**Hand-over after the visit: transverse conveyor between two pallet lines**

The customer assembles electronic units on two parallel twin-belt pallet lines that run the same way. He needs a belt conveyor unit that takes a pallet off one line, carries it across and sets it down on the other, in either direction. We expect to sell 100 a year.

**What it meets**
- Pallets are 320 x 320 mm.
- The lines stand 2,135 mm apart, centre to centre, with 1,800 mm clear between their facing rails.
- Each line has two aluminium rails, 45 mm wide, with 245 mm clear between them. The conveying level is 80 mm above the rail's underside.
- The line's side guides stand 322 mm apart and 7 mm above the conveying level. The rails have 10 mm T-slots below and at the sides, and a chamber in which the line's belt returns.
- The customer's cabinet gives 400 V three-phase, 24 V and air at 4 to 6 bar, and holds contactors and valves. His gates release one pallet at a time.

**What it must do**
- Carry 30 kg a pallet, with the load up to 50 mm off centre, at 12 m/min.
- Let two pallets (60 kg) queue between the lines with the drive running.
- At each line, let through traffic pass, or hold a pallet ready.
- If air or power fails, go by itself to a state that holds arriving pallets on the line.

**Limits**
- Nothing lower than 350 mm under the line's conveying level; there is a cable duct.
- On the walkway side, at most 350 mm from the unit's centre line.
- At most 65 kg, including short lengths of line rail for our own test run.
- Dry hall, 15 to 35 °C, humid in summer, two shifts. Belts must not build up static charge.
- No finger access to drives below the conveying level.

Works cost should stay near €4,500.

The designer's answer:

**What has to happen at a crossing**

A pallet on the line lies between guides 7 mm high, so it must rise before it can leave sideways. I lift it 10 mm, which leaves 3 mm over the guides, and put the whole cross section at that level.

A pusher would be simpler than a conveyor. But over 2,135 mm at 0.2 m/s it needs 10.7 s out and as long back, and nothing can queue behind it. So I take a belt section between the lines and a small lifting belt conveyor inside each line.

Each lift needs three heights. At the bottom, 11 mm under the line, traffic passes. At the top, 10 mm above it, the pallet crosses. In the middle the lift's belts lie 1 mm under the line, and a steel stop cam at its downstream edge stands 5.8 mm above the line and holds a pallet ready. At the bottom the same cam is 4.2 mm below the line. The cam is 5 mm wear plate; turned over, it becomes the low cam of the upstream side. The middle is also the right place to go when air fails.

The pallet must bridge the line's inner rail. From the section's nose roller to the lift's first roller is 87 mm. With the load 50 mm off centre, 160 - 50 = 110 mm can overhang before the pallet tips, so it arrives safely.

**One motor for three conveyors**

A motor in each lift would avoid a mechanical link, but it adds two motors, their contactors and cables that move. The cost aim decides for one gearmotor on the section, with a toothed belt from each cross shaft to its lift.

The section has two T5 belts, 25 mm wide, of antistatic polyurethane, on 32-tooth pulleys: 160 mm a turn, so 12 m/min is 75 rpm. With friction of 0.2 on the guides and 0.25 under a held pallet, the queue asks 60 x 9.81 x 0.45 = 265 N, or 6.7 N m at 25.5 mm. A held pallet on a lift asks half of that, 3.4 N m. Queue and both lifts held make 13.5 N m. A 0.18 kW motor at 1,350 rpm with an 18:1 worm gives 1.27 x 18 x 0.7 = 16 N m. The rest must cover bearings and belt bending.

Set in line with the shaft, the motor fails the walkway limit: the gearbox starts 208 mm from the centre line, and 200 mm of motor alone would pass 350. With the worm upright the motor hangs down, reaching 315 mm sideways and 310 mm below the line's level.

Hexagon shafts of 14 mm C45 join the pulleys. They need no keys, and slide into pulleys that already sit in their bearings. At 16 N m they see about 31 MPa.

The link belt, 16 mm wide, runs nearly level under the line's rail to the lift, so the lift's 21 mm of travel changes its path by only 0.9 mm. A held pallet pulls 132 x 25.5 / 31.8 = 106 N in it. A sprung fork with a 280 N spring keeps about 130 N in the belt.

**Section and heads**

The line's rail profile already has T-slots and a chamber in which a belt can return, so I use the same 6063 extrusion, 1,544 mm long. The PA12 guides snap in and are cut 7 mm short, since they grow with damp and heat.

At each rail end a head carries a 40 mm nose roller, the pulley and a 22 mm snub roller that lifts the belt into the chamber. The snub rollers move 10 mm in slots and tension the belt. Head cheeks are milled from 6061: at 400 a year of each hand, a casting would need its tooling and still the same bearing seats milled. All rollers run on sealed 6800 bearings, greased for life.

The section hangs from the lines by 5 mm steel straps under the heads. The worst strap is the one beside the motor, with the queue at that end and 50 mm off centre: 590 x 0.8 x 0.67 = 316 N, and about 450 N with the section and the gearmotor. The link belt's two runs pull the same head down with 2 x 130 N, which puts 185 N more on this strap. At its screw hole that is 635 x 35.5 / 72 = 313 MPa, under the 355 MPa of S355 for a load at rest. But the queue's share, 156 MPa, comes and goes: fatigue at the hole is still to be worked out, and may ask for a thicker strap. Where head meets rail, 635 N x 150 mm = 95 N m puts at most 3.5 kN on the lower M8 screw.

**The lifts**

Air is there, so a cylinder lifts. At 4 bar it must raise 294 N of pallet, 54 N of carriage and 208 N of return springs: 556 N before friction. A 40 mm bore gives 503 N and fails. With the load off centre and the link belt pulling, I estimate just under 900 N; a 50 mm bore gives 785 N. So the bore is 63 mm, with 1,247 N. Two 16 mm rods, 180 mm apart, guide the carriage in dry PTFE bushes.

Without air, two sprung collars hold the carriage up to the middle and two return springs pull it down to there. From below, 422 N up meets 158 N of springs and 54 N of weight, which leaves 210 N. I estimate friction at 130 N, 175 N at worst. A loaded lift sets its pallet on the line 1 mm before the middle, so the pallet's weight doesn't push it past.

The lift's belts sit outside their cheeks, on the open side, so endless belts slip on before the tension roller goes in.

**Stopping a raised pallet**

A raised pallet clears the outer guide too, and the lift's belts run whenever the section does, so it would run over the far rail. A taller guide lip is no answer, because the guide hangs on snap legs 1.1 mm thick. I put two aluminium fingers in the outer rail's side slot, 200 mm apart, with rubber buffers whose faces stand 160 mm from the line's centre: half a pallet. The belts slip under the waiting pallet with 74 N.

If one finger takes the whole blow I allow 600 N: 600 x 55 / 270 = 122 MPa at its screw hole, against a yield of 276.

**Making, supplies and assembly**

At 100 a year I avoid moulds. The hoods over the take-off pulleys are printed in nylon powder; bearing caps and tube flanges are turned from acetal; cases are laser-cut sheet and extruded corners. Gearmotor, belts, bearings, seals and sensors are bought.

The motor has an M12 power inlet. Each lift has two inductive sensors, for top and bottom, and two 6 mm hoses with a throttle at each port. All of these are fixed to the frame, so no cable crosses a moving joint.

Heads go on the rails first, then the belts are threaded and spliced. Cross members and shafts join the two tracks, with hoods and link belts threaded on from the near side. The gearmotor follows. Each lift is built on its base, together with the inner plate and tensioner of its link, and offered up to the line from below; the link's outer plate, the case and the end stops come last. For our test run, 440 mm lengths of line rail, painted pale, take the line's place. Changing a link belt means drawing both its shafts, which is the price of a closed, endless belt.

**Check against the brief**

- Spacing and fit: met. Heads end 2 mm from each line rail.
- 30 kg, 50 mm off centre: to be tested at 4 bar, since the 900 N to be lifted, against 1,247 N, is an estimate.
- 60 kg queue: not met. The section has no stop of its own, and the customer's gates only release pallets from his lines, so the first of the queue would run off over a lowered lift. Before release each end of the section needs a stop that air lowers and that holds the second pallet back while the first leaves, which costs valves and some weight. The model doesn't have these stops: their place, their cylinders and the way a stop comes up between two pallets that touch are still to be worked out. The drive is still to be tested: the sum is 13.5 of 16 N m with both lifts held, and bearing losses come out of that margin.
- 12 m/min: met, 75 rpm x 160 mm.
- Either direction: to be tested. Motor and end stops serve both ways, but whichever way the drive turns, one of the two link belts pulls on its sprung run, where about 130 N stands against 106 N. If teeth jump, the fork needs a stronger spring.
- Pass: to be tested. The lift's highest edge is then 4.2 mm under the line, but the stops' buffers reach 1 mm past the outer guide, which leaves 321 mm for a 320 mm pallet; the buyer has still to give the pallets' tolerance. Hold: to be tested, since only the springs bring the lift to the middle. The unit senses lift position, not pallets, so the line's controller must time the lowering.
- Air or power failure: to be tested. 210 N against up to 175 N of friction is thin; a lift that sticks must get stiffer centring and return springs. A pallet caught between section and lift is left sloping and must be cleared by hand. Returning air or power could then trap that hand, so a lockable venting valve and a lockable three-pole switch come loose with each unit. The valve goes into the air supply ahead of the lifts' valves, the switch into the motor's lead, both within sight of the unit. The manual has both locked off before anyone reaches in.
- Depth: met, 310 of 350 mm. Walkway: met, 315 of 350 mm.
- Mass: the parts add up to about 55 kg, over the 48 kg I first budgeted but under 65. To be weighed.
- Climate: to be tested; the guides have 7 mm of room to grow. Static charge, finger access and two-shift life: to be tested. The belts' polyamide fabric has to be antistatic like the polyurethane under it, and fatigue at the screw holes of the end stops and straps worked out. Belts that slip under waiting pallets will wear, so the test must also set when to change them.
- Cost: not costed; parts and assembly have to be priced against the €4,500 before release. One motor, the line's own rail profile and the absence of moulds serve it.

design.py (build123d, millimetres) builds the pieces and their assembly, and ends with product, the parts list, where each made piece names the folder of its shop programs. Its other words: bodies: what moves as one, the first standing still; joins: how the copies of a body hold; joints: a tree, each at 0 in the pose drawn; stops: copies that meet at the end of a range; couples: gears, screws, belts and cables; followers: pushed along until they touch; springs: their two ends; cables: drawn only; order: each copy with the way it comes from, and how far; show: about six seconds of the product at work; stands: false if it is held, hung or bolted down; mounted: what a wall, door or bench holds; part_of: the larger machine; carries: the load of its use; yearly: how many are made in a year; spec: the ratings, loads, sizes and flows of such a product; drives: what moves each axis; tools: tool points with their payload; tolerances: datums, sizes and fits that matter, by piece. Part 1 of 3:

FILE: design.py
"""Tandem transverse conveyor for 320 x 320 pallets: one belt section, two lifts, one gearmotor."""

import math
from collections import defaultdict, namedtuple

from build123d import *


# ---------------------------------------------------------------- layout; heights count from the section's belt level
LEVEL = 320  # belt level above the motor's underside
TRACK = 320
SECTION = 1800  # between the two main lines
RAIL_W, RAIL_H, RAIL_DROP = 45, 75, 80  # the underside lies RAIL_DROP under the conveying level
RAIL_Y = (TRACK + 15 - RAIL_W) / 2
LINE_Z = -10  # conveying level of the main lines
LINE_L = 440  # the stubs of the main lines, which carry the lifts and the section
LINE_UNDER = LINE_Z - RAIL_DROP
LIFT_X = SECTION / 2 + RAIL_W / 2 + RAIL_Y
SHAFT_X, SHAFT_Z = 835, -50
STROKE, MIDDLE = 21, 10  # the lifts stand at the bottom; MIDDLE is their rest without air

# ---------------------------------------------------------------- profiles, with the 10 mm T-slot of the 45 series
SLOT_OPEN, SLOT_LIP, SLOT_WIDE, SLOT_SIDE, SLOT_DEEP = 10.1, 4.5, 20.2, 8, 13.5
SLOT_Z = 40  # side slots above the rail's underside
WALL = 2
PORT_D, PORTS, PORT_TAP = 6.8, (SLOT_Z, 22), 25  # screw ports for M8
SLEEVE, SLEEVE_DEEP = (8.2, 10, 8), 4.6  # a hollow dowel round each of these screws locates the head
MOUTH, MOUTH_LIP, MOUTH_DEEP, CHAMBER_Z = 30, 2.5, 9, 52  # the chamber in which the belt runs back
GUIDE_GAP, GUIDE_TOP, GUIDE_W = TRACK + 2, 7, 43
LEG_T, LEG_PLAY, LEG_BARB = 1.1, 0.2, 0.7  # the guide's snap legs
GROWTH = 7  # a guide of PA12 grows 3 in damp air, and 3 more than its rail in 20 K
GROOVE_W, RIM_Z = 27, -0.5  # the belt's groove in guides and slides
CROSS_H, CROSS_L, CROSS_X = 60, 2 * RAIL_Y - RAIL_W, (-742, 712)
NOTCH_Y, NOTCH_W, NOTCH_DEEP, PAD_ROOM, PAD_ROOM_R, PAD_DEEP = 81, 24, 10, 30, 4.5, 19
CONNECTOR_IN, PAD_W, PAD_H, PAD_T = 9, 17, 20, 5

# ---------------------------------------------------------------- T5 belts to DIN 7721, pulleys and rollers
PITCH, BELT_W, BELT_BACK, BELT_LAND, TOOTH_H, TOOTH_ROOT, TOOTH_TIP = 5, 25, 0.58, 0.42, 1.2, 2.65, 1.78
BELT_T = BELT_BACK + BELT_LAND + TOOTH_H
LINK_BELT_W = 16
TEETH, LINK_TEETH, PULLEY_W, GAP_DEEP, GAP_TOP, GAP_FLOOR = 32, 40, 26, 1.95, 3.2, 1.8
PITCH_R, LINK_PITCH_R = TEETH * PITCH / math.tau, LINK_TEETH * PITCH / math.tau
HEX, HEX_BORE, HEX_END, HEX_TAP = 14, 14.1, 13.6, 17
END_FLOAT, WASHER_T = 0.5, 1.6  # a shaft stands proud of its hubs, so that its end screws put no thrust on the bearings
CHANNEL = 32  # between the cheeks
HUB_D, SHOULDER_D, LIFT_SHOULDER_D = 25.01, 30, 28  # the hubs are tight in their bearings
BOSS_L = 10  # the link pulley's hub
HEAD_BEARING, LIFT_BEARING, ROLLER_BEARING = (25, 47, 12), (25, 37, 7), (10, 19, 5)  # ball bearings 6005, 6805 and 6800, sealed and greased for life
BIG_R, SMALL_R, FLANGE_H, FLANGE_W, ROLLER_PLAY, ROLLER_BORE = 20, 11, 1.5, 2, 0.5, 17
AXLE_D, AXLE_L, AXLE_SHOULDER, AXLE_EDGE, AXLE_HOLE = 9.98, CHANNEL - 0.4, 12.4, 0.3, 6.2  # a close hole for the M6 screw locates an axle
AXLE_COLLAR_D, AXLE_COLLAR_L, AXLE_COLLAR_NOSE, AXLE_COLLAR_BORE = 18, 2.5, 0.5, 10.05
BEARING_IN = AXLE_COLLAR_L + ROLLER_BEARING[2]  # from a cheek to the shoulder of an axle
ROLLER_FLOAT = 0.15  # room behind each outer ring, so that clamping the inner rings puts no thrust on the balls
TIGHT, SLIDING = 0.02, 0.02  # N7 and H7 seats of outer rings and dowels
RUNNING = 0.025  # shafts are f7 where they run in wrapped bushes to ISO 3547
HEAD_SEAT, HEAD_SEAT_L = HEAD_BEARING[1] + SLIDING, HEAD_BEARING[2] + 0.1
LIFT_SEAT, ROLLER_SEAT = LIFT_BEARING[1] - TIGHT, ROLLER_BEARING[1] - 0.01  # the rollers' seats are M7, which leaves their thin bearings some play
Coil = namedtuple("Coil", "outer wire coils free fitted")

# ---------------------------------------------------------------- heads; x and y about the shaft, seen from the side
HEAD_L, CHEEK_T, CHEEK_TOP, CHEEK_LOW, CHEEK_R = 126, 19, 42.5, -40, 8
HEAD_W = CHANNEL + 2 * CHEEK_T
RAIL_L = 2 * SHAFT_X - HEAD_L
BEVEL_W, BEVEL_ANGLE = (HEAD_W - RAIL_W) / 2, 30
BEVEL_L = BEVEL_W / math.tan(math.radians(BEVEL_ANGLE))
CAP_HOLE, FLANGE_PCD = 42, 62
CAP_LAND, CAP_RELIEF = 4, 43  # the caps snap behind this land
SINK_D, SINK = 11, 4
SEAM_Y, SEAM_D, SEAM_DEEP = 30.5, 2, 0.4  # the seam across the bevel beside the rail
NOSE = (38.8, -SHAFT_Z - BELT_T - BIG_R)
SNUB, TAKE_UP = (-39, 21), 10  # jacked up in its slots; both snub rollers together take up 20 of belt
TAKE_UP_W, TAKE_UP_DEEP, TAKE_UP_AXLE_L, TAKE_UP_TAP, RECESS_W, RECESS = 10.1, 9.5, 50, 16, 12.5, 5
JACK_Z, JACK_L, JACK_THREAD_Y = 5, 25, -8  # an M6 set screw under each end of the snub roller's axle
BOLT_X, BOLT_Y = 27, -31
CORE_BACK, CORE_TOP, CORE_FLOOR, CORE_ROOM = 8, 19, -22, 30
DOWEL_D, DOWEL_L, DOWEL_AT, DOWEL_DEEP = 4, 45, (16, -34), 9  # ISO 2338, tight in the core
TOP_SCREW_X, TOP_SCREW_Y, TOP_TAP, PILOT_X, PILOT_D = 33, 25, 10.2, 44, 5
SLIDE_T, SLIDE_NOTCH = RIM_Z - SHAFT_Z - CHEEK_TOP, 19
GUIDE_T, GUIDE_SINK = GUIDE_TOP - RIM_Z, 1
CAP_D, CAP_T = 50, 2
PLUG_NECK, PLUG_BARB, PLUG_LEAD, PLUG_L, PLUG_HOLLOW = CAP_HOLE - 0.1, CAP_HOLE + 0.7, 1.7, 6.4, 40
PLUG_GAP, PLUG_GAPS, PRY_AT, PRY_DEEP = 16, (30, 90, 150), 29, 1  # six fingers, which go in with 40 N and out with 90 N; a notch for a screwdriver
TUBE_D, TUBE_WALL, SOCKET_D, CONE_D, CONE_T, CONE_H = 25, 2, 25.3, 46, 3, 11
STRAP_T, STRAP_W, STRAP_X, STRAP_TAP = 5, 24, (38, 52), 12.5
LINE_X = SECTION / 2 + RAIL_W / 2 - SHAFT_X  # from the shaft to the middle of the nearer line rail

# ---------------------------------------------------------------- connection kit; x and y about the shaft
LINK_Y, LINK_T = 72, 8
HOOD_R, HOOD_WALL, HOOD_LOW, HOOD_STEP, DISH_R, DISH = 38, 2, -58, (30, -28), 27, 3
HOOD_PLAY, APRON_END, KEY_HOLE, KEY_ANGLE = 0.2, 63, 6, 215
HOOD_W = CHANNEL + 2 * (LINK_T + HOOD_PLAY + HOOD_WALL)
HOOD_SCREWS = [(-20, -48), (15, -48)]
COLLAR_D, COLLAR_H, COLLAR_PLUG = 36, 6, 30
TUBE_L = math.floor(LINK_Y - HOOD_W / 2 + DISH + RAIL_Y - HEAD_W / 2 - CONE_T)
LINK_BACK, LINK_LOW, LINK_R, LINK_TOP, LINK_NOSE, LINK_END = -46, -126, 32, -30, 67, 152.5
LINK_SEAM_X, LINK_SEAM = -15, 0.3  # the seam where the plate's rounded corner begins
LINK_UPPER, FORK_PIVOT = (42, -47), (22, -90)  # the fixed roller, and the pivot of the sprung one
STUD_X, STUD_L, STUD_IN, STUD_TAP = (20, 62), 35, 10, 11.2
SHEET, BEND_R = 2, 2

# ---------------------------------------------------------------- the link belt's tensioner; x and y about its pivot
FORK_ROLLER, FORK_W, FORK_GAP, FORK_PLAY, FORK_WEB, FORK_HUB, FORK_TOP, FORK_END = (-34, 4.5), 31.6, 22, 0.1, 11.5, 10, 27.5, 9
PIVOT_BUSH, FORK_PIN_L = (12, 14, 10), 30
SPRING_Y, SPRING_POCKET = 18, 16
LINK_SPRING = Coil(14, 2.3, 8, 42.5, 30)  # pushes with 280 N, which keeps 130 N in the belt over the lift's whole stroke, more than a held pallet pulls
BLOCK_T, BLOCK_LOW, BLOCK_POCKET, BLOCK_SCREW_X, BLOCK_SCREW_Y = 18, -9, 4, 37, (-2, 20)
STOP_AT, STOP_D, STOP_L, STOP_HOLE = (-20, 14), 6, 12, 9.5  # the stop leaves too little slack for a tooth to jump when the drive reverses
FORK_SWING = math.degrees((STOP_HOLE - STOP_D) / 2 / math.hypot(*STOP_AT))
LOCK_AT, LOCK_D = (-20, -1), 4.2  # a 4 mm pin through plate and fork holds the spring back while a belt is fitted

# ---------------------------------------------------------------- lift; x outward from its middle
LIFT_Z = -STROKE  # top of its belts
END_X, END_Z = 107, LIFT_Z - BELT_T - SMALL_R
LIFT_SHAFT, TENSION, TENSION_ADJUST = (-55, -143), (0, -82), 10
TENSION_NUT, TENSION_NUT_L, TENSION_JACK_X = 12, 24, 10  # an M5 screw draws the nut up
LIFT_CHEEK_T, LIFT_HALF, LIFT_BAR, LIFT_BOSS, LIFT_HOLE = 12, 119, -57, 26, 33
LIFT_CHEEK_Y = RAIL_Y - CHANNEL / 2  # its outer face
PLATE_T, PLATE_UNDER, PLATE_SCREW_X, PLATE_SCREW_Y, PLATE_HOLE, PLATE_TAP = 4, -27, 70, 122, 5.8, 13.5
BED_L, BED_H, BED_SCREW_X, GLIDE_SCREW_X = 186, 15, 52, 76
CAM_T, CAM_HIGH, CAM_LOW = 5, 20, 11  # turned over, the same cam is raised or lowered
CARRIAGE_T, CARRIAGE_Z, CARRIAGE_SCREW_X, CARRIAGE_ARM, CARRIAGE_TAP = 12, -55, 34, 44, 16
CARRIAGE_Y = LIFT_CHEEK_Y - LIFT_CHEEK_T
CHEEK_PIN_X, CHEEK_PIN_D, CHEEK_PIN_L = 22, 5, 20  # dowels, tight in the carriage
ROD_D, ROD_L, ROD_X, ROD_SINK, ROD_TAP = 16, 91, 90, 2, 17
BASE_T, BASE_HALF, BASE_FOOT, BASE_WAIST, BASE_MID, BASE_BOLT_Y = 20, 157, 120, 20, 40, 22
BASE_Y = LINK_Y - CHANNEL / 2 - LINK_T
BASE_UNDER = LINE_UNDER - BASE_T
BASE_LINK_X, BASE_LINK_FOOT, BASE_TAP = (-149, -119, -89), 80, 14
BUSH_D, BUSH_FIT, BUSH_COLLAR, BUSH_H = 24, 0.04, 30, 33
BORE, BARREL_W, BARREL_R, BARREL_H, BARREL_BOLT = 63, 80, 6, 64, 31
GLAND_D, GLAND_T, GLAND_NECK, GLAND_PLAY, GLAND_BORE = 67, 8, 28, 0.06, 16.4
PISTON_H, PISTON_D, PISTON_SINK, BUFFER, GUIDE_RING = 18, 62.4, 3, (40, 22, 2), (60, 62.95, 4)
BORE_DEEP = GLAND_T + PISTON_H + 2 * BUFFER[2] + STROKE
SUMP_D, SUMP, AIR_PORTS, ORIFICE = 18, 9.5, (12, 57), 3  # M5 ports, down from the barrel's top
POST_X, POST_D, POST_L, SPRING_SEAT_D, SPRING_SEAT = 55, 10, 50, 24, 6
SHIM = (8, 14, 1)  # DIN 988, under each post; chosen at assembly to set the middle height
CUP_D, CUP_T, CUP_NECK, CUP_L = 26, 3, 16.5, 15
FLAG_D, FLAG_H, FLAG_NECK, FLAG_NECK_L, FLAG_EDGE = 38, 12, 15, 16, 0.4  # its rim keeps the return spring out of the sensors' range
FLAG_HOLLOW, FLAG_WEB = 34, 3
ROD_LOW = CARRIAGE_Z + ROD_SINK - ROD_L
FLAG_Z = ROD_LOW - FLAG_NECK_L  # the seat of a return spring
# A vented lift is pushed to the middle with 210 N from either side; bushes and seals hold back 130 N, and 175 N at most.
CENTRING = Coil(23, 2.8, 9, 73, SHIM[2] + POST_L - MIDDLE - CUP_T)  # each pushes up with 295 N at the bottom and 211 N in the middle
RETURN = Coil(22, 2, 9, 75, BASE_UNDER - FLAG_Z)  # each pushes down with 104 N at the top and 79 N in the middle
SENSOR_GAP, SENSOR_L, SENSORS_APART = 2, 50, 25
SENSOR_Z = [FLAG_Z - FLAG_H / 2 + (STROKE + s * SENSORS_APART) / 2 for s in (-1, 1)]
BRACKET_T, BRACKET_W, BRACKET_SCREW, BRACKET_Y = 2, 48, 17, 25

# ---------------------------------------------------------------- end stops, two in the side slot of each outer line rail
END_STOP_X, END_STOP_Y, END_STOP_Z = RAIL_Y + RAIL_W / 2, 100, LINE_UNDER + SLOT_Z
END_STOP_W, END_STOP_T, END_STOP_TIP, END_STOP_LAND = 20, 9.5, 3, 12
END_STOP_TOP, END_STOP_HEEL = 10, LINE_UNDER + WALL  # the heel bears on the rail's bottom wall
TONGUE_W, TONGUE_H, TONGUE_LEAD = SLOT_OPEN - 0.3, 1.5, 0.5
STOP_BUFFER_W, STOP_BUFFER_H, STOP_BUFFER_SEAT, STOP_BUFFER_LEAD = 26, 12, 1, 0.5
STOP_BUFFER_REACH = END_STOP_X - TRACK / 2  # a pallet that touches the buffers stands centred over the line
STOP_BUFFER_RAMP = (2, 6)  # its ends lie behind the guide's lip, so that pallets on the line slide past

# ---------------------------------------------------------------- case
CASE_X, CASE_Y, CASE_H, CASE_TOP = 164, 176, 100, -17
CASE_UNDER = LINE_UNDER - CASE_H
CORNER_X, CORNER_Y, CORNER_R, CORNER_WALL, CORNER_LEG = 128, 160, 8, 6, 105
CORNER_H = CASE_H - SHEET
CORNER_BOLT = (RAIL_Y, 165)
PANEL_X, PANEL_IN, PANEL_SCREW_X, PANEL_SCREW_Z = 159, 5, 112, (8.5, 26.5)
PANEL_HOLE_X, PANEL_HOLE_Z, PANEL_HOLE = 104, 32, 3  # the small hole beside each upper screw
PANEL_PLAY, PANEL_LIFT = 0.3, 7.5  # a side panel is lifted over the tray's rim to come off
TRIM_H, TRIM_WALL, TRIM_BACK, TRIM_L = 14, 1.1, 1.5, 2 * CORNER_Y - 0.6
TRAY_RIM, TRAY_END, TRAY_SIDE = 11, 163.5, CASE_Y + 0.5
BULKHEADS, SOCKETS = [(60, -94), (70, -120)], [(62, 95), (34, 95)]

# ---------------------------------------------------------------- gearmotor
ADAPTER_L, ADAPTER_T, ADAPTER_R, ADAPTER_HUB, ADAPTER_BORE, LUG_R, LUG, ADAPTER_TAP = 28, 7, 39, 24, 26, 7, 27.5, 12
PILOT, PILOT_H, PILOT_DEEP = 38, 2.5, 3  # the gearbox's spigot
GEAR_A, GEAR_W, WORM_X, WORM_BARREL, GEAR_PCD, GEAR_SINK = 76, 80, -40, 49, 60, 10
GEAR_Y = -(RAIL_Y + HEAD_W / 2 + ADAPTER_L + GEAR_W / 2)
HOLLOW_D, HOLLOW_L, RATIO = 25, 64, 18
MOTOR_Z, MOTOR_FLANGE, MOTOR_FLANGE_T, MOTOR_PCD, MOTOR_SPIGOT, MOTOR_SHAFT = -70, 90, 8, 75, 60, 11  # IEC 63 B14
MOTOR_D, MOTOR_CORE, MOTOR_L, COWL_Z, FINS, TIE_ANGLES = 132, 114, 200, -131, 30, (240, 0, 120)
BOX_W, BOX_X, BOX_Z, BOX_DEEP, NECK_W, LID_T = 92, -138, -79, 60, 62, 7
COVER_Y, SHIELD_Z, CAST_SEAM, BOX_HOLE = -24.5, -42, 0.8, (-98, -42)  # seams of the gearbox's cover and the motor's end shield; a blind hole in the box's side
INLET_BOSS, INLET_WALL, INLET_SEAL, INLET_GAP = 26, 9, (16.2, 20, 1.5), 1.2  # the inlet is screwed down on its gasket and locked by a nut
STATOR_D, STATOR_BORE, STATOR_Z, STATOR_L = 100, 56, -75, 50

CLEAR = {4: 4.5, 5: 5.5, 6: 6.6, 8: 9}
THREAD = {4: 0.7, 5: 0.8, 6: 1, 8: 1.25}
UP = (Align.CENTER, Align.CENTER, Align.MIN)
DOWN = (Align.CENTER, Align.CENTER, Align.MAX)
BOTH = (-1, 1)
FOUR = [(a, b) for a in BOTH for b in BOTH]


# ================================================================ shared sketches and features
def half_section(points):
    """The half section (radius, z) of a round piece."""
    with BuildSketch(Plane.XZ) as section:
        Polygon(*points, align=None)
    return section.sketch


def rounded(points):
    """An outline through corners (x, y) or (x, y, radius)."""
    with BuildSketch() as outline:
        Polygon(*[p[:2] for p in points], align=None)
        for x, y, radius in [p for p in points if len(p) == 3]:
            fillet(outline.vertices().sort_by_distance((x, y, 0))[0], radius)
    return outline.sketch


def upright_slot(travel, width):
    with BuildSketch() as slot:
        SlotCenterToCenter(travel, width, rotation=90)
    return slot.sketch


def drilled(d, depth):
    """The room of a blind hole below z = 0, with the drill's point."""
    with BuildPart() as hole:
        revolve(half_section([(0, 0), (d / 2, 0), (d / 2, -depth), (0, -depth - 0.3 * d)]), Axis.Z)
    return hole.part


def tap_drill_depth(d, depth):
    return depth + 1.6 * THREAD[d]


def tapped(d, depth):
    """The room of a blind thread below z = 0, with its tap drill."""
    with BuildPart() as hole:
        add(drilled(d - THREAD[d], tap_drill_depth(d, depth)))
        Cylinder(d / 2, depth, align=DOWN)
    return hole.part


def facing(point, way):
    """A place whose z axis points along way."""
    return Plane(origin=point, z_dir=way).location


def polar(radius, angle):
    return radius * math.cos(math.radians(angle)), radius * math.sin(math.radians(angle))


# ================================================================ profiles
def t_slot():
    """A T-slot that opens on y = 0 and reaches up."""
    half = [(SLOT_OPEN / 2, -1), (SLOT_OPEN / 2, SLOT_LIP), (SLOT_WIDE / 2, SLOT_LIP), (SLOT_WIDE / 2, SLOT_SIDE), (SLOT_WIDE / 2 - SLOT_DEEP + SLOT_SIDE, SLOT_DEEP)]
    return rounded(half + [(-x, y) for x, y in half[::-1]])


def rail_section():
    inner = RAIL_W / 2 - WALL
    void = [(12.1, WALL, 1), (inner, WALL, 1), (inner, 27.9, 1), (13.7, 27.9, 1), (6.5, 35, 0.5), (6.5, 14.5, 1), (12.1, 8.9, 1)]
    with BuildSketch() as section:
        RectangleRounded(RAIL_W, RAIL_H, 2, align=(Align.CENTER, Align.MIN))
        with Locations((0, CHAMBER_Z)):
            RectangleRounded(2 * inner, RAIL_H - MOUTH_LIP - CHAMBER_Z, 1.5, align=(Align.CENTER, Align.MIN), mode=Mode.SUBTRACT)
        with Locations((0, RAIL_H - MOUTH_DEEP)):
            Rectangle(MOUTH + 2 * WALL, MOUTH_DEEP, align=(Align.CENTER, Align.MIN))
            Rectangle(MOUTH, MOUTH_DEEP, align=(Align.CENTER, Align.MIN), mode=Mode.SUBTRACT)
        with Locations(Location(), *[Location((s * RAIL_W / 2, SLOT_Z), 90 * s) for s in BOTH]):
            add(t_slot(), mode=Mode.SUBTRACT)
        for s in BOTH:
            add(rounded([(s * x, y, r) for x, y, r in void][::s]), mode=Mode.SUBTRACT)
        with Locations(*[(0, z) for z in PORTS]):
            Circle(PORT_D / 2, mode=Mode.SUBTRACT)
        for z, width, height in ((sum(PORTS) / 2, 9, 5.5), (CHAMBER_Z - 4, 14, 4)):
            with Locations((0, z)):
                RectangleRounded(width, height, 1, mode=Mode.SUBTRACT)
    return section.sketch


SLEEVE_SEATS = (SLEEVE[1] + SLIDING, SLEEVE[1] + 0.1)  # the upper dowel locates the head; the lower one keeps it upright, with room for the scatter of their pitch


def make_section_rail():
    with BuildPart() as rail:
        extrude(Plane.YZ * rail_section(), RAIL_L / 2, both=True)
        for z, seat in zip(PORTS, SLEEVE_SEATS):
            with Locations(*[facing((s * RAIL_L / 2, 0, z), (s, 0, 0)) for s in BOTH]):
                Cylinder(4, PORT_TAP, align=DOWN, mode=Mode.SUBTRACT)  # M8 for the head's core
                Cylinder(seat / 2, SLEEVE_DEEP, align=DOWN, mode=Mode.SUBTRACT)
    return rail.part


def make_line_rail():
    with BuildPart() as rail:
        extrude(Plane.YZ * rail_section(), LINE_L / 2, both=True)
    return rail.part


def guide_section():
    """About the conveying level; the pallet's side guide is at +x, and two barbed legs snap under the rail's lips."""
    seat, lip, edge = RAIL_H - RAIL_DROP, GUIDE_GAP / 2 - RAIL_Y, GUIDE_W / 2
    hook, outer, barb = seat - MOUTH_DEEP - LEG_PLAY, MOUTH / 2 - LEG_PLAY, MOUTH / 2 + LEG_BARB
    leg = [(outer - LEG_T, seat), (outer - LEG_T, hook - 3), (outer - 0.2, hook - 3), (barb, hook - 0.4), (barb, hook), (outer, hook), (outer, seat)]
    top = [(edge, seat), (edge, GUIDE_TOP, 1.5), (lip, GUIDE_TOP, 1), (lip, RIM_Z), (GROOVE_W / 2, RIM_Z), (GROOVE_W / 2, -BELT_T), (-GROOVE_W / 2, -BELT_T), (-GROOVE_W / 2, RIM_Z), (1 - edge, RIM_Z, 1), (1 - edge, seat)]
    return rounded(leg + top + [(-x, y) for x, y in leg[::-1]])


def make_guide_profile():
    with BuildPart() as guide:
        extrude(Plane.YZ * guide_section(), (RAIL_L - GROWTH) / 2, both=True)
    return guide.part


def make_line_guide():
    with BuildPart() as guide:
        extrude(Plane.YZ * guide_section(), LINE_L / 2, both=True)
    return guide.part


def cross_section():
    x, y = RAIL_W / 2 - WALL, CROSS_H / 2 - WALL
    void = [(x, y), (12.1, y), (12.1, 21.2), (5.5, 14.6), (5.5, 7), (8.6, 7), (13.7, 12.1), (x, 12.1)]
    with BuildSketch() as section:
        RectangleRounded(RAIL_W, CROSS_H, 3)
        with Locations(Location((0, -CROSS_H / 2), 0), Location((0, CROSS_H / 2), 180), *[Location((s * RAIL_W / 2, 0), 90 * s) for s in BOTH]):
            add(t_slot(), mode=Mode.SUBTRACT)
        for a, b in FOUR:
            add(rounded([(a * u, b * v, 1) for u, v in void][::a * b]), mode=Mode.SUBTRACT)
        Circle(5, mode=Mode.SUBTRACT)
    return section.sketch


def make_cross_member():
    """Along x; the notches for the connectors' screws open to +y."""
    with BuildPart() as member:
        extrude(Plane.YZ * cross_section(), CROSS_L / 2, both=True)
        with BuildSketch(Plane.XZ.offset(-RAIL_W / 2)):
            with GridLocations(2 * NOTCH_Y, 0, 2, 1):
                Rectangle(NOTCH_W, CROSS_H + 2)
        extrude(amount=NOTCH_DEEP, mode=Mode.SUBTRACT)
        with BuildSketch(Plane.XZ.offset(-RAIL_W / 2)):
            with GridLocations(2 * NOTCH_Y, 0, 2, 1):
                RectangleRounded(NOTCH_W, PAD_ROOM, PAD_ROOM_R)
        extrude(amount=PAD_DEEP, mode=Mode.SUBTRACT)
    return member.part


def pad_outline():
    with BuildSketch() as outline:
        RectangleRounded(PAD_W, PAD_H, 2)
        Circle(CLEAR[8] / 2, mode=Mode.SUBTRACT)
    return outline.sketch


def make_connector_pad():
    """Spreads a screw's force over the wall of a cross member's notch"""
    with BuildPart() as pad:
        extrude(pad_outline(), PAD_T)
    return pad.part


# ================================================================ belts
Wrap = namedtuple("Wrap", "x y r start heading leaving arc run")


def on_teeth(at, radius):
    return (*at, radius + BELT_LAND + TOOTH_H)


def on_back(at, radius):
    return (*at, -radius - BELT_BACK)


class Belt:
    """A toothed belt, clockwise round wheels (x, y, pitch radius); a wheel on its back has a negative radius."""

    def __init__(self, wheels, groove=None, width=BELT_W):
        self.width, runs = width, []
        for (x0, y0, r0), (x1, y1, r1) in zip(wheels, wheels[1:] + wheels[:1]):
            apart = math.hypot(x1 - x0, y1 - y0)
            runs.append((math.atan2(y1 - y0, x1 - x0) - math.asin((r0 - r1) / apart), math.sqrt(apart**2 - (r0 - r1) ** 2)))
        self.wraps, self.length = [], 0
        for k, (x, y, r) in enumerate(wheels):
            heading, (leaving, run) = runs[k - 1][0], runs[k]
            arc = abs(r) * (math.copysign(1, r) * (heading - leaving) % math.tau)
            self.wraps.append(Wrap(x, y, r, self.length, heading, leaving, arc, run))
            self.length += arc + run
        self.teeth = math.floor(self.length / PITCH)  # the rest of the path is the stretch that tensions it
        self.pitch = self.length / self.teeth
        first = self.wraps[0]
        if groove is None:  # a tooth in the middle of the run that leads to the first wheel
            self.phase = -self.wraps[-1].run / 2
        else:  # a tooth in the first wheel's groove at that angle
            self.phase = (first.heading + math.radians(90 - groove)) * first.r % PITCH

    def point(self, s, out):
        """The point s along the pitch line, and out from it toward the back."""
        s %= self.length
        wrap = [w for w in self.wraps if w.start <= s][-1]
        turned, ahead = min(s - wrap.start, wrap.arc), max(s - wrap.start - wrap.arc, 0)
        t = wrap.heading - turned / wrap.r
        return wrap.x - (wrap.r + out) * math.sin(t) + ahead * math.cos(t), wrap.y + (wrap.r + out) * math.cos(t) + ahead * math.sin(t)

    def groove(self, k):
        """The angle at which pulley k has a groove."""
        wrap = self.wraps[k]
        return math.degrees(wrap.heading + math.pi / 2 - (self.phase - wrap.start) % self.pitch / wrap.r) % math.degrees(PITCH / wrap.r)


def head_wheels(s):
    """Nose roller, pulley and snub roller of the head at the end s."""
    nose, snub = ((s * (SHAFT_X + x), SHAFT_Z + y) for x, y in (NOSE, SNUB))
    return [on_teeth(nose, BIG_R), (s * SHAFT_X, SHAFT_Z, PITCH_R), on_back(snub, SMALL_R)]


def on_fork(at, swing=0):
    """A place on the tensioner's fork, about the cross shaft."""
    return tuple(Vector(FORK_PIVOT) + Vector(at).rotate(Axis.Z, swing))[:2]


SECTION_BELT = Belt(head_wheels(1) + head_wheels(-1)[::-1])  # stretched by 4.5, which is 250 N
SHAFT_TURN = SECTION_BELT.groove(1)
LINK_FAR = (LIFT_X + LIFT_SHAFT[0] - SHAFT_X, LIFT_SHAFT[1] - SHAFT_Z)
LINK_BELT = Belt([(0, 0, LINK_PITCH_R), on_back(LINK_UPPER, SMALL_R), (*LINK_FAR, LINK_PITCH_R), on_teeth(on_fork(FORK_ROLLER), BIG_R)], SHAFT_TURN, LINK_BELT_W)
LIFT_TURN = LINK_BELT.groove(2)
LIFT_BELT = Belt([(*LIFT_SHAFT, PITCH_R), on_teeth((-END_X, END_Z), SMALL_R), on_teeth((END_X, END_Z), SMALL_R), on_back(TENSION, SMALL_R)], LIFT_TURN)


def toothed_belt(belt):
    tooth = [(-TOOTH_ROOT / 2, 0), (-TOOTH_TIP / 2, TOOTH_H), (TOOTH_TIP / 2, TOOTH_H), (TOOTH_ROOT / 2, 0)]
    inside = [belt.point(belt.phase + k * belt.pitch + u, -BELT_LAND - h) for k in range(belt.teeth) for u, h in tooth]
    with BuildLine() as back:
        for wrap in belt.wraps:
            ThreePointArc(*[belt.point(wrap.start + wrap.arc * k / 2, BELT_BACK) for k in range(3)])
            Line(belt.point(wrap.start + wrap.arc, BELT_BACK), belt.point(wrap.start + wrap.arc + wrap.run, BELT_BACK))
    with BuildPart() as part:
        extrude(Pos(0, 0, -belt.width / 2) * Face(back.wire(), [Wire.make_polygon(inside)]), belt.width, dir=(0, 0, 1))
    return part.part


def make_section_belt():
    return toothed_belt(SECTION_BELT)


def make_link_belt():
    return toothed_belt(LINK_BELT)


def make_lift_belt():
    return toothed_belt(LIFT_BELT)


# ================================================================ pulleys, shafts and rollers
def toothed_bar(teeth):
    """The extruded T5 bar from which pulleys are cut."""
    tip = teeth * PITCH / math.tau - BELT_LAND
    with BuildSketch() as bar:
        Circle(tip)
        with PolarLocations(tip, teeth):
            Polygon((-GAP_DEEP, -GAP_FLOOR / 2), (0, -GAP_TOP / 2), (0, GAP_TOP / 2), (-GAP_DEEP, GAP_FLOOR / 2), align=None, mode=Mode.SUBTRACT)
    return bar.sketch


def hub_profile(shoulder, length):
    """Shoulder and bearing seat beside the teeth, from the end inward."""
    end = CHANNEL / 2 + length
    return [(HUB_D / 2 - 0.5, end), (HUB_D / 2, end - 0.5), (HUB_D / 2, CHANNEL / 2), (shoulder / 2, CHANNEL / 2), (shoulder / 2, PULLEY_W / 2)]


HEAD_HUB, LIFT_HUB = hub_profile(SHOULDER_D, HEAD_BEARING[2]), hub_profile(LIFT_SHOULDER_D, LIFT_BEARING[2])
LINK_HUB = [(SHOULDER_D / 2 - 0.5, PULLEY_W / 2 + BOSS_L), (SHOULDER_D / 2, PULLEY_W / 2 + BOSS_L - 0.5), (SHOULDER_D / 2, PULLEY_W / 2)]
SET_SCREW_Z = (PULLEY_W + BOSS_L) / 2


def pulley(teeth, hub, sides):
    with BuildPart() as part:
        extrude(toothed_bar(teeth), PULLEY_W / 2, both=True)
        for s in sides:
            revolve(half_section([(r, s * z) for r, z in [(0, hub[0][1]), *hub, (0, PULLEY_W / 2)]]), Axis.Z)
        with BuildSketch():
            RegularPolygon(HEX_BORE / 2, 6, major_radius=False)
        extrude(amount=HEAD_W, both=True, mode=Mode.SUBTRACT)
    return part.part


def make_head_pulley():
    return pulley(TEETH, HEAD_HUB, BOTH)


def make_lift_pulley():
    return pulley(TEETH, LIFT_HUB, (1,))


def make_link_pulley():
    with BuildPart() as part:
        add(pulley(LINK_TEETH, LINK_HUB, (1,)))
        with Locations(facing((0, 0, SET_SCREW_Z), (0, -1, 0))):
            Cylinder(2.5, SHOULDER_D, align=UP, mode=Mode.SUBTRACT)  # M5 set screw
    return part.part


SHAFT_END, GEAR_END = RAIL_Y + HEAD_HUB[0][1] + END_FLOAT, HOLLOW_L / 2 + END_FLOAT
DRIVE_SHAFT_L, RETURN_SHAFT_L, LIFT_SHAFT_L = SHAFT_END - GEAR_Y + GEAR_END, 2 * SHAFT_END, 2 * (RAIL_Y + END_FLOAT) + PULLEY_W


def hex_shaft(length):
    with BuildPart() as shaft:
        with BuildSketch():
            RegularPolygon(HEX / 2, 6, major_radius=False)
        extrude(amount=length)
        tip = HEX_END / 2
        revolve(half_section([(0, 0), (tip, 0), (tip + 2, 2), (tip + 2, length - 2), (tip, length), (0, length)]), Axis.Z, mode=Mode.INTERSECT)  # lead-ins
        with Locations(facing((0, 0, 0), (0, 0, -1)), (0, 0, length)):
            add(tapped(6, HEX_TAP), mode=Mode.SUBTRACT)
    return shaft.part


def make_drive_shaft():
    return hex_shaft(DRIVE_SHAFT_L)


def make_return_shaft():
    return hex_shaft(RETURN_SHAFT_L)


def make_lift_shaft():
    return hex_shaft(LIFT_SHAFT_L)


def roller_seat(gap, room):
    """Lead-in, seat and shoulder of a bearing, from the end of a roller inward; the roller turns in this gap."""
    end, floor = gap / 2 - ROLLER_PLAY, gap / 2 - BEARING_IN - room
    return [(ROLLER_SEAT / 2 + 0.4, end), (ROLLER_SEAT / 2, end - 0.4), (ROLLER_SEAT / 2, floor), (ROLLER_BORE / 2, floor)]


def roller(radius, gap=CHANNEL, room=ROLLER_FLOAT):
    end, rim = gap / 2 - ROLLER_PLAY, radius + FLANGE_H
    half = [(radius, end - FLANGE_W), (rim, end - FLANGE_W), (rim, end), *roller_seat(gap, room)]
    with BuildPart() as part:
        revolve(half_section(half + [(r, -z) for r, z in half[::-1]]), Axis.Z)
    return part.part


def make_big_roller():
    return roller(BIG_R)


def make_small_roller():
    return roller(SMALL_R)


def make_link_roller():
    """Its inner rings slide on their pin, so its outer rings lie on their shoulders."""
    return roller(BIG_R, FORK_GAP, room=0)


def journal(length):
    """Lead-in, seat and shoulder of an inner ring, from the end of an axle inward."""
    end, shoulder = length / 2, CHANNEL / 2 - BEARING_IN
    return [(AXLE_D / 2 - AXLE_EDGE, end), (AXLE_D / 2, end - AXLE_EDGE), (AXLE_D / 2, shoulder), (AXLE_SHOULDER / 2, shoulder)]


def axle_section(length):
    half = [(0, length / 2), *journal(length)]
    return half_section(half + [(r, -z) for r, z in half[::-1]])


def make_roller_axle():
    with BuildPart() as axle:
        revolve(axle_section(AXLE_L), Axis.Z)
        Hole(3)  # M6 through
    return axle.part


def make_tension_axle():
    """Clamped to a lift's cheek by one screw, which passes through it."""
    with BuildPart() as axle:
        revolve(axle_section(AXLE_L), Axis.Z)
        Hole(AXLE_HOLE / 2)
    return axle.part


def make_snub_axle():
    """Its ends slide in the cheeks' slots, and stand on the jack screws."""
    with BuildPart() as axle:
        revolve(axle_section(TAKE_UP_AXLE_L), Axis.Z)
        with Locations(*[facing((0, 0, s * TAKE_UP_AXLE_L / 2), (0, 0, s)) for s in BOTH]):
            add(tapped(6, TAKE_UP_TAP), mode=Mode.SUBTRACT)
    return axle.part


AXLE_COLLAR = [(AXLE_SHOULDER / 2, 0), (AXLE_SHOULDER / 2, AXLE_COLLAR_NOSE), (AXLE_COLLAR_D / 2, AXLE_COLLAR_NOSE), (AXLE_COLLAR_D / 2, AXLE_COLLAR_L)]


def make_axle_collar():
    """Clamps an inner ring with its nose, gives the axle a wide foot on the cheek, and shields the bearing's seal."""
    with BuildPart() as collar:
        revolve(half_section([(0, 0), *AXLE_COLLAR, (0, AXLE_COLLAR_L)]), Axis.Z)
        Hole(AXLE_COLLAR_BORE / 2)
    return collar.part


# ================================================================ heads
CORE_BOLTS = [(s * BOLT_X, BOLT_Y) for s in BOTH]
DOWELS, DOWEL_SEAT, DOWEL_HOLE = [(s * DOWEL_AT[0], DOWEL_AT[1]) for s in BOTH], DOWEL_D - TIGHT, DOWEL_D + 0.03
FLANGE_BOLTS = [polar(FLANGE_PCD / 2, a) for a in range(0, 360, 90)]
CORE_PORTS = [z - RAIL_DROP - SHAFT_Z for z in PORTS]
SEAM_LIFT = (SEAM_D / 2 - SEAM_DEEP) / math.cos(math.radians(BEVEL_ANGLE))
SEAM = [(BEVEL_L * (1 - k) - HEAD_L / 2, SEAM_Y, CHEEK_T - BEVEL_W * k + SEAM_LIFT) for k in (-0.1, 1.05)]  # the ends of its axis


def cheek_outline():
    return rounded([(-HEAD_L / 2, CHEEK_LOW, CHEEK_R), (HEAD_L / 2, CHEEK_LOW, CHEEK_R), (HEAD_L / 2, CHEEK_TOP), (-HEAD_L / 2, CHEEK_TOP)])


def make_head_cheek():
    """The face toward the belt lies on z = 0, and the rail at -x."""
    with BuildPart() as cheek:
        extrude(cheek_outline(), CHEEK_T)
        with BuildSketch(Plane.XZ):
            for s in BOTH:
                Polygon(*[(s * HEAD_L / 2, CHEEK_T - BEVEL_W), (s * HEAD_L / 2, CHEEK_T), (s * (HEAD_L / 2 - BEVEL_L), CHEEK_T)][::s], align=None)
        extrude(amount=HEAD_L, both=True, mode=Mode.SUBTRACT)
        Hole(CAP_HOLE / 2)
        for d, depth in ((CAP_RELIEF, CHEEK_T - CAP_LAND), (HEAD_SEAT, HEAD_SEAT_L)):
            Cylinder(d / 2, depth, align=UP, mode=Mode.SUBTRACT)
        Cone(HEAD_SEAT / 2 + 0.5, HEAD_SEAT / 2, 0.5, align=UP, mode=Mode.SUBTRACT)
        with Locations(*FLANGE_BOLTS):
            Hole(2.5)  # M5 for the gear flange
        with Locations(*[facing((x, y, 0), (0, 0, -1)) for x, y in DOWELS]):
            add(drilled(DOWEL_HOLE, DOWEL_DEEP), mode=Mode.SUBTRACT)
        for places, d in ((CORE_BOLTS, CLEAR[6]), ([NOSE], AXLE_HOLE)):
            with Locations(*[(x, y, CHEEK_T) for x, y in places]):
                CounterBoreHole(d / 2, SINK_D / 2, SINK)
        for width, start, depth in ((TAKE_UP_W, 0, TAKE_UP_DEEP), (CLEAR[6], 0, CHEEK_T), (RECESS_W, CHEEK_T - RECESS, RECESS)):
            extrude(Pos(*SNUB, start) * upright_slot(TAKE_UP, width), depth, mode=Mode.SUBTRACT)
        with Locations(facing((SNUB[0], CHEEK_LOW, JACK_Z), (0, -1, 0))):
            add(drilled(CLEAR[6], JACK_THREAD_Y - CHEEK_LOW), mode=Mode.SUBTRACT)
            Cylinder(3, SNUB[1] - CHEEK_LOW, align=DOWN, mode=Mode.SUBTRACT)  # M6 for the jack screw
        with Locations(facing(SEAM[0], Vector(SEAM[1]) - Vector(SEAM[0]))):
            Cylinder(SEAM_D / 2, math.dist(*SEAM), align=UP, mode=Mode.SUBTRACT)
        with Locations(*[facing((s * TOP_SCREW_X, CHEEK_TOP, TOP_SCREW_Y - CHANNEL / 2), (0, 1, 0)) for s in BOTH]):
            add(tapped(5, TOP_TAP), mode=Mode.SUBTRACT)
    return cheek.part


def make_head_cheek_mirrored():
    with BuildPart() as cheek:
        add(mirror(make_head_cheek(), Plane.YZ, mode=Mode.PRIVATE))
    return cheek.part


def core_outline():
    back, end = CORE_BACK - HEAD_L / 2, HEAD_L / 2
    with BuildSketch() as outline:
        add(rounded([(-end, CHEEK_LOW, CHEEK_R), (end, CHEEK_LOW, CHEEK_R), (end, CORE_FLOOR, 3), (back, CORE_FLOOR, 6.5), (back, CORE_TOP, 2), (-end, CORE_TOP)]))
        Circle(CORE_ROOM, mode=Mode.SUBTRACT)
    return outline.sketch


def make_head_core():
    """The spacer between two cheeks, which is screwed to the rail's end"""
    with BuildPart() as core:
        extrude(core_outline(), CHANNEL / 2, both=True)
        with Locations(*CORE_BOLTS):
            Hole(3)  # M6 through
        with Locations(*DOWELS):
            Hole(DOWEL_SEAT / 2)
        with Locations(*[facing((-HEAD_L / 2, y, 0), (-1, 0, 0)) for y in CORE_PORTS]):
            Cylinder(CLEAR[8] / 2, CORE_BACK, align=DOWN, mode=Mode.SUBTRACT)
            Cylinder((SLEEVE[1] - TIGHT) / 2, SLEEVE_DEEP, align=DOWN, mode=Mode.SUBTRACT)
        with Locations(*[facing((x, CHEEK_LOW, 0), (0, -1, 0)) for x in STRAP_X]):
            add(tapped(6, STRAP_TAP), mode=Mode.SUBTRACT)
    return core.part


TOP_SCREWS = [(a * TOP_SCREW_X, b * TOP_SCREW_Y) for a, b in FOUR]
PILOTS = [(a * PILOT_X, b * TOP_SCREW_Y) for a, b in FOUR]
GUIDE_SCREWS, GUIDE_PILOTS = ([(x, y) for x, y in places if y > 0] for places in (TOP_SCREWS, PILOTS))
HEAD_FLANK = [(HEAD_L / 2, RAIL_W / 2), (HEAD_L / 2 - BEVEL_L, HEAD_W / 2), (BEVEL_L - HEAD_L / 2, HEAD_W / 2), (-HEAD_L / 2, RAIL_W / 2)]
SUNK_HEAD = {4: 8.96, 5: 11.2, 6: 13.44}  # ISO 10642


def slide_outline():
    notch = [(HEAD_L / 2, -CHANNEL / 2), (SLIDE_NOTCH, -CHANNEL / 2, 4.5), (SLIDE_NOTCH, CHANNEL / 2, 4.5), (HEAD_L / 2, CHANNEL / 2)]
    return rounded(HEAD_FLANK + [(-x, -y) for x, y in HEAD_FLANK] + notch)


def make_head_slide():
    """Carries the belt from the rail to the nose roller."""
    with BuildPart() as slide:
        extrude(slide_outline(), SLIDE_T)
        with Locations((0, 0, SLIDE_T)):
            Box(HEAD_L, GROOVE_W, BELT_T + RIM_Z, align=DOWN, mode=Mode.SUBTRACT)
            with Locations(*TOP_SCREWS):
                CounterSinkHole(CLEAR[5] / 2, SUNK_HEAD[5] / 2, counter_sink_angle=90)
            with Locations(*PILOTS):
                Hole(PILOT_D / 2)
    return slide.part


def head_guide_outline():
    lip, end = GUIDE_GAP / 2 - RAIL_Y, HEAD_L / 2
    return rounded(HEAD_FLANK + [(-end, lip + 2), (10 - end, lip), (end - 10, lip), (end, lip + 2)])


def make_head_guide():
    with BuildPart() as guide:
        extrude(head_guide_outline(), GUIDE_T)
        with Locations((0, 0, GUIDE_T)):
            with Locations(*GUIDE_SCREWS):
                CounterSinkHole(CLEAR[5] / 2, SUNK_HEAD[5] / 2 + GUIDE_SINK, counter_sink_angle=90)
            with Locations(*GUIDE_PILOTS):
                Hole(PILOT_D / 2)
    return guide.part


PLUG_BACK = (PLUG_BARB - PLUG_NECK) / 2  # the barb's back slopes at 45 degrees
PLUG = [(PLUG_BARB / 2 - 0.7, -PLUG_L), (PLUG_BARB / 2, PLUG_LEAD - PLUG_L), (PLUG_BARB / 2, -CAP_LAND - PLUG_BACK), (PLUG_NECK / 2, -CAP_LAND), (PLUG_NECK / 2, 0)]
CAP_RIM = [(CAP_D / 2, 0), (CAP_D / 2, CAP_T)]
CONE_RIM = [(CONE_D / 2, 0), (CONE_D / 2, CONE_T), (18, CONE_T), (15, CONE_H)]
COLLAR_OUTSIDE = [(COLLAR_PLUG / 2 - 0.3, -HOOD_WALL), (COLLAR_PLUG / 2, 0.3 - HOOD_WALL), (COLLAR_PLUG / 2, 0), (COLLAR_D / 2, 0), (COLLAR_D / 2, COLLAR_H - 1), (COLLAR_D / 2 - 1, COLLAR_H)]
TUBE_BORE = TUBE_D - 2 * TUBE_WALL


def between_fingers():
    """What is cut from a plug, so that its barbs can spring."""
    with BuildSketch() as room:
        Circle(PLUG_HOLLOW / 2)
        for angle in PLUG_GAPS:
            Rectangle(CAP_D, PLUG_GAP, rotation=angle)
    return room.sketch


def make_bearing_cap():
    with BuildPart() as cap:
        revolve(half_section([(0, -PLUG_L), *PLUG, *CAP_RIM, (0, CAP_T)]), Axis.Z)
        extrude(between_fingers(), -PLUG_L, mode=Mode.SUBTRACT)
        with Locations((0, -PRY_AT)):
            Cylinder(PLUG_GAP / 2, PRY_DEEP, align=UP, mode=Mode.SUBTRACT)
    return cap.part


def tube_socket(outside, floor):
    with BuildPart() as socket:
        revolve(half_section([(TUBE_BORE / 2, outside[0][1]), *outside, (TUBE_BORE / 2, outside[-1][1])]), Axis.Z)
        with Locations((0, 0, floor)):
            Cylinder(SOCKET_D / 2, outside[-1][1], align=UP, mode=Mode.SUBTRACT)
    return socket.part


def make_tube_flange():
    with BuildPart() as flange:
        add(tube_socket(PLUG + CONE_RIM, CONE_T))
        extrude(between_fingers(), -PLUG_L, mode=Mode.SUBTRACT)
    return flange.part


def make_tube_collar():
    return tube_socket(COLLAR_OUTSIDE, 0)


def make_guard_tube():
    with BuildPart() as tube:
        Cylinder(TUBE_D / 2, TUBE_L, align=UP)
        Hole(TUBE_BORE / 2)
    return tube.part


LUGS = [(a * LUG, b * LUG) for a, b in FOUR]
SPIGOT_D, SPIGOT_L = CAP_HOLE - 0.06, 4

def adapter_outline(radius):
    with BuildSketch() as outline:
        Circle(radius)
        for angle in (45, 135):
            SlotCenterToCenter(2 * math.hypot(LUG, LUG), 2 * LUG_R, rotation=angle)
        offset(amount=5.5)
        offset(amount=-5.5)  # round inside corners for the cutter
    return outline.sketch


def make_gear_flange():
    with BuildPart() as flange:
        extrude(adapter_outline(ADAPTER_R), ADAPTER_T)
        extrude(adapter_outline(ADAPTER_HUB), ADAPTER_L)
        Cylinder(SPIGOT_D / 2, SPIGOT_L, align=DOWN)
        with Locations((0, 0, ADAPTER_L)):
            CounterBoreHole(ADAPTER_BORE / 2, PILOT / 2, PILOT_DEEP)
            with Locations(*LUGS):
                add(tapped(5, ADAPTER_TAP), mode=Mode.SUBTRACT)
        with Locations(*FLANGE_BOLTS):
            Hole(CLEAR[5] / 2)
    return flange.part


# ================================================================ connection kit
def hood_outline(inset):
    """The outside, or with an inset the room inside, which is open below."""
    radius = HOOD_R - inset
    with BuildSketch() as outline:
        Circle(radius)
        Rectangle(2 * radius, inset - HOOD_LOW, align=(Align.CENTER, Align.MAX))
    return outline.sketch


def make_hood():
    with BuildPart() as hood:
        extrude(hood_outline(0), HOOD_W / 2, both=True)
        fillet([e for e in hood.edges() if abs(e.center().Z) > 1 and e.center().Y > HOOD_LOW + 1], 2)
        extrude(hood_outline(HOOD_WALL), HOOD_W / 2 - HOOD_WALL, both=True, mode=Mode.SUBTRACT)
        with Locations((0, 0, -HOOD_W / 2)):
            Cylinder(DISH_R + HOOD_WALL, DISH + HOOD_WALL, align=UP)
            Cylinder(DISH_R, DISH, align=UP, mode=Mode.SUBTRACT)
        Cylinder(COLLAR_PLUG / 2 + 0.1, HOOD_W, align=DOWN, mode=Mode.SUBTRACT)
        Cylinder(TUBE_BORE / 2, HOOD_W, align=UP, mode=Mode.SUBTRACT)
        with Locations(HOOD_STEP):
            Box(HOOD_R, HOOD_R, 2 * HOOD_W, align=(Align.MIN, Align.MAX, Align.CENTER), mode=Mode.SUBTRACT)  # the belt leaves here
        with Locations((HOOD_R - HOOD_WALL, HOOD_STEP[1])):
            Box(APRON_END - HOOD_R + HOOD_WALL, HOOD_WALL, HOOD_W, align=(Align.MIN, Align.MIN, Align.CENTER))  # keeps fingers from the upper roller
        with Locations(*HOOD_SCREWS):
            Hole(CLEAR[4] / 2)
        with Locations(facing((0, 0, SET_SCREW_Z), (*polar(1, KEY_ANGLE), 0))):
            Cylinder(KEY_HOLE / 2, 2 * HOOD_R, align=UP, mode=Mode.SUBTRACT)  # for the set screw's key
    return hood.part


LINK_BOLTS = [(LIFT_X + x - SHAFT_X, LINE_UNDER - BASE_T / 2 - SHAFT_Z) for x in BASE_LINK_X]
BLOCK_SCREWS = [(BLOCK_SCREW_X, y) for y in BLOCK_SCREW_Y]
LINK_SCREWS = [LINK_UPPER, FORK_PIVOT, *[on_fork(at) for at in BLOCK_SCREWS]]
LINK_HOLES = [(LINK_SCREWS, AXLE_HOLE), ([on_fork(LOCK_AT, -FORK_SWING)], LOCK_D)]


def link_plate_outline():
    neck, under = HOOD_WALL + 0.5 - HOOD_R, LINE_UNDER - SHAFT_Z - 0.5
    return rounded([(LINK_BACK, LINK_LOW, LINK_R), (LINK_NOSE, LINK_LOW), (LINK_NOSE, -80, 6), (LINK_END, under - BASE_T, 4), (LINK_END, under, 3), (HEAD_L / 2 - 4, under, 3),
                    (HEAD_L / 2 - 4, LINK_TOP, 3), (neck, LINK_TOP, 3), (neck, HOOD_LOW - 1, 3), (LINK_BACK, HOOD_LOW - 8, 3)])


def make_link_plate():
    """Two of them carry the link belt's roller, its tensioner and the hood."""
    with BuildPart() as plate:
        extrude(link_plate_outline(), LINK_T)
        for places, d in (*LINK_HOLES, ([on_fork(STOP_AT)], STOP_D - TIGHT), (HOOD_SCREWS, 4)):  # the last are M4, for the hood
            with Locations(*places):
                Hole(d / 2)
        with Locations(*[(x, y, LINK_T) for x, y in LINK_BOLTS]):
            CounterSinkHole(CLEAR[6] / 2, SUNK_HEAD[6] / 2, counter_sink_angle=90)
        with Locations(*[facing((x, LINK_LOW, LINK_T / 2), (0, -1, 0)) for x in STUD_X]):
            add(tapped(4, STUD_TAP), mode=Mode.SUBTRACT)
        with Locations((LINK_SEAM_X, LINK_LOW, LINK_T)):
            Box(LINK_SEAM, LINK_TOP - LINK_LOW, LINK_SEAM, align=(Align.CENTER, Align.MIN, Align.MAX), mode=Mode.SUBTRACT)
    return plate.part


FORK_PIN_SEAT = ROLLER_BEARING[0] - 0.03  # the h8 pin is tight in the fork, and slides through the roller's bearings
BLOCK_FACE = LINK_SPRING.fitted - BLOCK_POCKET


def fork_outline():
    (x, y), hub = FORK_ROLLER, FORK_HUB
    return rounded([(hub, -hub, hub - 1), (hub, FORK_TOP, 2), (-FORK_WEB, FORK_TOP, 6), (x - FORK_END, y + FORK_END, 6), (x - FORK_END, y - FORK_END, 6), (-FORK_WEB, -hub, 6)])


def make_link_fork():
    """Swings the lower roller into the link belt, whose path changes by 0.9 as the lift moves"""
    with BuildPart() as fork:
        extrude(fork_outline(), FORK_W / 2, both=True)
        with Locations((-FORK_WEB, 0)):
            Box(2 * FORK_TOP, 4 * FORK_TOP, FORK_GAP + 2 * FORK_PLAY, align=(Align.MAX, Align.CENTER, Align.CENTER), mode=Mode.SUBTRACT)
        for at, d in (((0, 0), PIVOT_BUSH[1]), (FORK_ROLLER, FORK_PIN_SEAT), (STOP_AT, STOP_HOLE), (LOCK_AT, LOCK_D)):
            with Locations(at):
                Hole(d / 2)
        with Locations(facing((0, SPRING_Y, 0), (1, 0, 0))):
            Cylinder(SPRING_POCKET / 2, FORK_HUB, align=UP, mode=Mode.SUBTRACT)
    return fork.part


def make_link_pivot():
    """Of ground shafting 12 f7"""
    with BuildPart() as pivot:
        Cylinder((PIVOT_BUSH[0] - RUNNING) / 2, CHANNEL)
        chamfer(pivot.edges().filter_by(GeomType.CIRCLE), AXLE_EDGE)
        Hole(3)  # M6 through
    return pivot.part


def make_spring_block():
    """Seats the tensioner's spring, and ties the outer link plate to the inner one"""
    with BuildPart() as block:
        with Locations((BLOCK_FACE, BLOCK_LOW)):
            Box(BLOCK_T, FORK_TOP - BLOCK_LOW, CHANNEL, align=(Align.MIN, Align.MIN, Align.CENTER))
        with Locations(*BLOCK_SCREWS):
            Hole(3)  # M6 through
        with Locations(facing((BLOCK_FACE, SPRING_Y, 0), (1, 0, 0))):
            Cylinder(SPRING_POCKET / 2, BLOCK_POCKET, align=UP, mode=Mode.SUBTRACT)
    return block.part


GUARD_W, GUARD_TOP = CHANNEL + 2 * LINK_T + 3, HOOD_LOW + 8
STUDS = [(x, s * (CHANNEL + LINK_T) / 2) for x in STUD_X for s in BOTH]


def make_link_guard():
    """A strip that closes the back and the underside of the link."""
    with BuildPart() as guard:
        section = [(LINK_NOSE, LINK_LOW - SHEET), (LINK_NOSE, LINK_LOW), (LINK_BACK, LINK_LOW, LINK_R), (LINK_BACK, GUARD_TOP), (LINK_BACK - SHEET, GUARD_TOP), (LINK_BACK - SHEET, LINK_LOW - SHEET, LINK_R + SHEET)]
        extrude(rounded(section), GUARD_W / 2, both=True)
        with Locations(*[facing((x, LINK_LOW, z), (0, 1, 0)) for x, z in STUDS]):
            Cylinder(CLEAR[4] / 2, SHEET, align=DOWN, mode=Mode.SUBTRACT)
    return guard.part


def strap_outline():
    start, end = STRAP_X[0] - STRAP_W / 2, LINE_X + STRAP_W / 2
    with BuildSketch() as outline:
        with Locations(((start + end) / 2, 0)):
            RectangleRounded(end - start, STRAP_W, 4)
        with Locations(*[(x, 0) for x in STRAP_X]):
            Circle(CLEAR[6] / 2, mode=Mode.SUBTRACT)
        with Locations((LINE_X, 0)):
            Circle(CLEAR[8] / 2, mode=Mode.SUBTRACT)
    return outline.sketch


def make_strap():
    """Hangs a head from the line rail's bottom slot"""
    with BuildPart() as strap:
        extrude(strap_outline(), STRAP_T)
    return strap.part


# ================================================================ lift
BASE_BOLTS = [(a * RAIL_Y, b * BASE_BOLT_Y) for a, b in FOUR]
BARREL_BOLTS = [(a * BARREL_BOLT, b * BARREL_BOLT) for a, b in FOUR]
GUIDE_RODS, POSTS = [(s * ROD_X, 0) for s in BOTH], [(s * POST_X, 0) for s in BOTH]
BRACKET_X = [ROD_X + s * BRACKET_SCREW for s in BOTH]
BRACKET_TAP = 9.5


def base_outline():
    """The foot that carries the link plate is longer than the others, and the waist is wider under the sensor bracket."""
    corners = []
    for a, b, foot, waist in ((1, 1, BASE_FOOT, BRACKET_Y), (-1, 1, BASE_FOOT, BASE_WAIST), (-1, -1, BASE_LINK_FOOT, BASE_WAIST), (1, -1, BASE_FOOT, BASE_WAIST)):
        quarter = [(BASE_HALF, BASE_Y, 3), (foot, BASE_Y, 3), (foot, waist, 6.5), (BASE_MID, waist, 6.5), (BASE_MID, BASE_MID, 6)]
        corners += [(a * x, b * y, r) for x, y, r in quarter[::a * b]]
    return rounded(corners)


def make_lift_base():
    """Bridges the two line rails from below; its top lies on z = 0"""
    with BuildPart() as base:
        extrude(base_outline(), -BASE_T)
        for places, d in (([(0, 0)], GLAND_NECK), (GUIDE_RODS, BUSH_D), (BASE_BOLTS, CLEAR[8]), (BARREL_BOLTS, 6)):
            with Locations(*places):
                Hole(d / 2)
        with Locations(*GUIDE_RODS):
            Cone(BUSH_D / 2, BUSH_D / 2 + 0.5, 0.5, align=DOWN, mode=Mode.SUBTRACT)
        with Locations(*POSTS):
            CounterBoreHole(4, SPRING_SEAT_D / 2, SPRING_SEAT)
        with Locations(*[facing((x, -BASE_Y, -BASE_T / 2), (0, -1, 0)) for x in BASE_LINK_X]):
            add(tapped(6, BASE_TAP), mode=Mode.SUBTRACT)
        with Locations(*[facing((x, BRACKET_Y, -BASE_T / 2), (0, 1, 0)) for x in BRACKET_X]):
            add(tapped(5, BRACKET_TAP), mode=Mode.SUBTRACT)
    return base.part


LEAD_IN, SEAL_LEAD_INS = 0.8, [(GLAND_D, 0), (BORE, -GLAND_T)]
PORT_THREAD, ORIFICE_DEEP = 5, (BARREL_W / 2 - BORE / 2 + 2, BARREL_W / 2 - SUMP_D / 2 + 2)
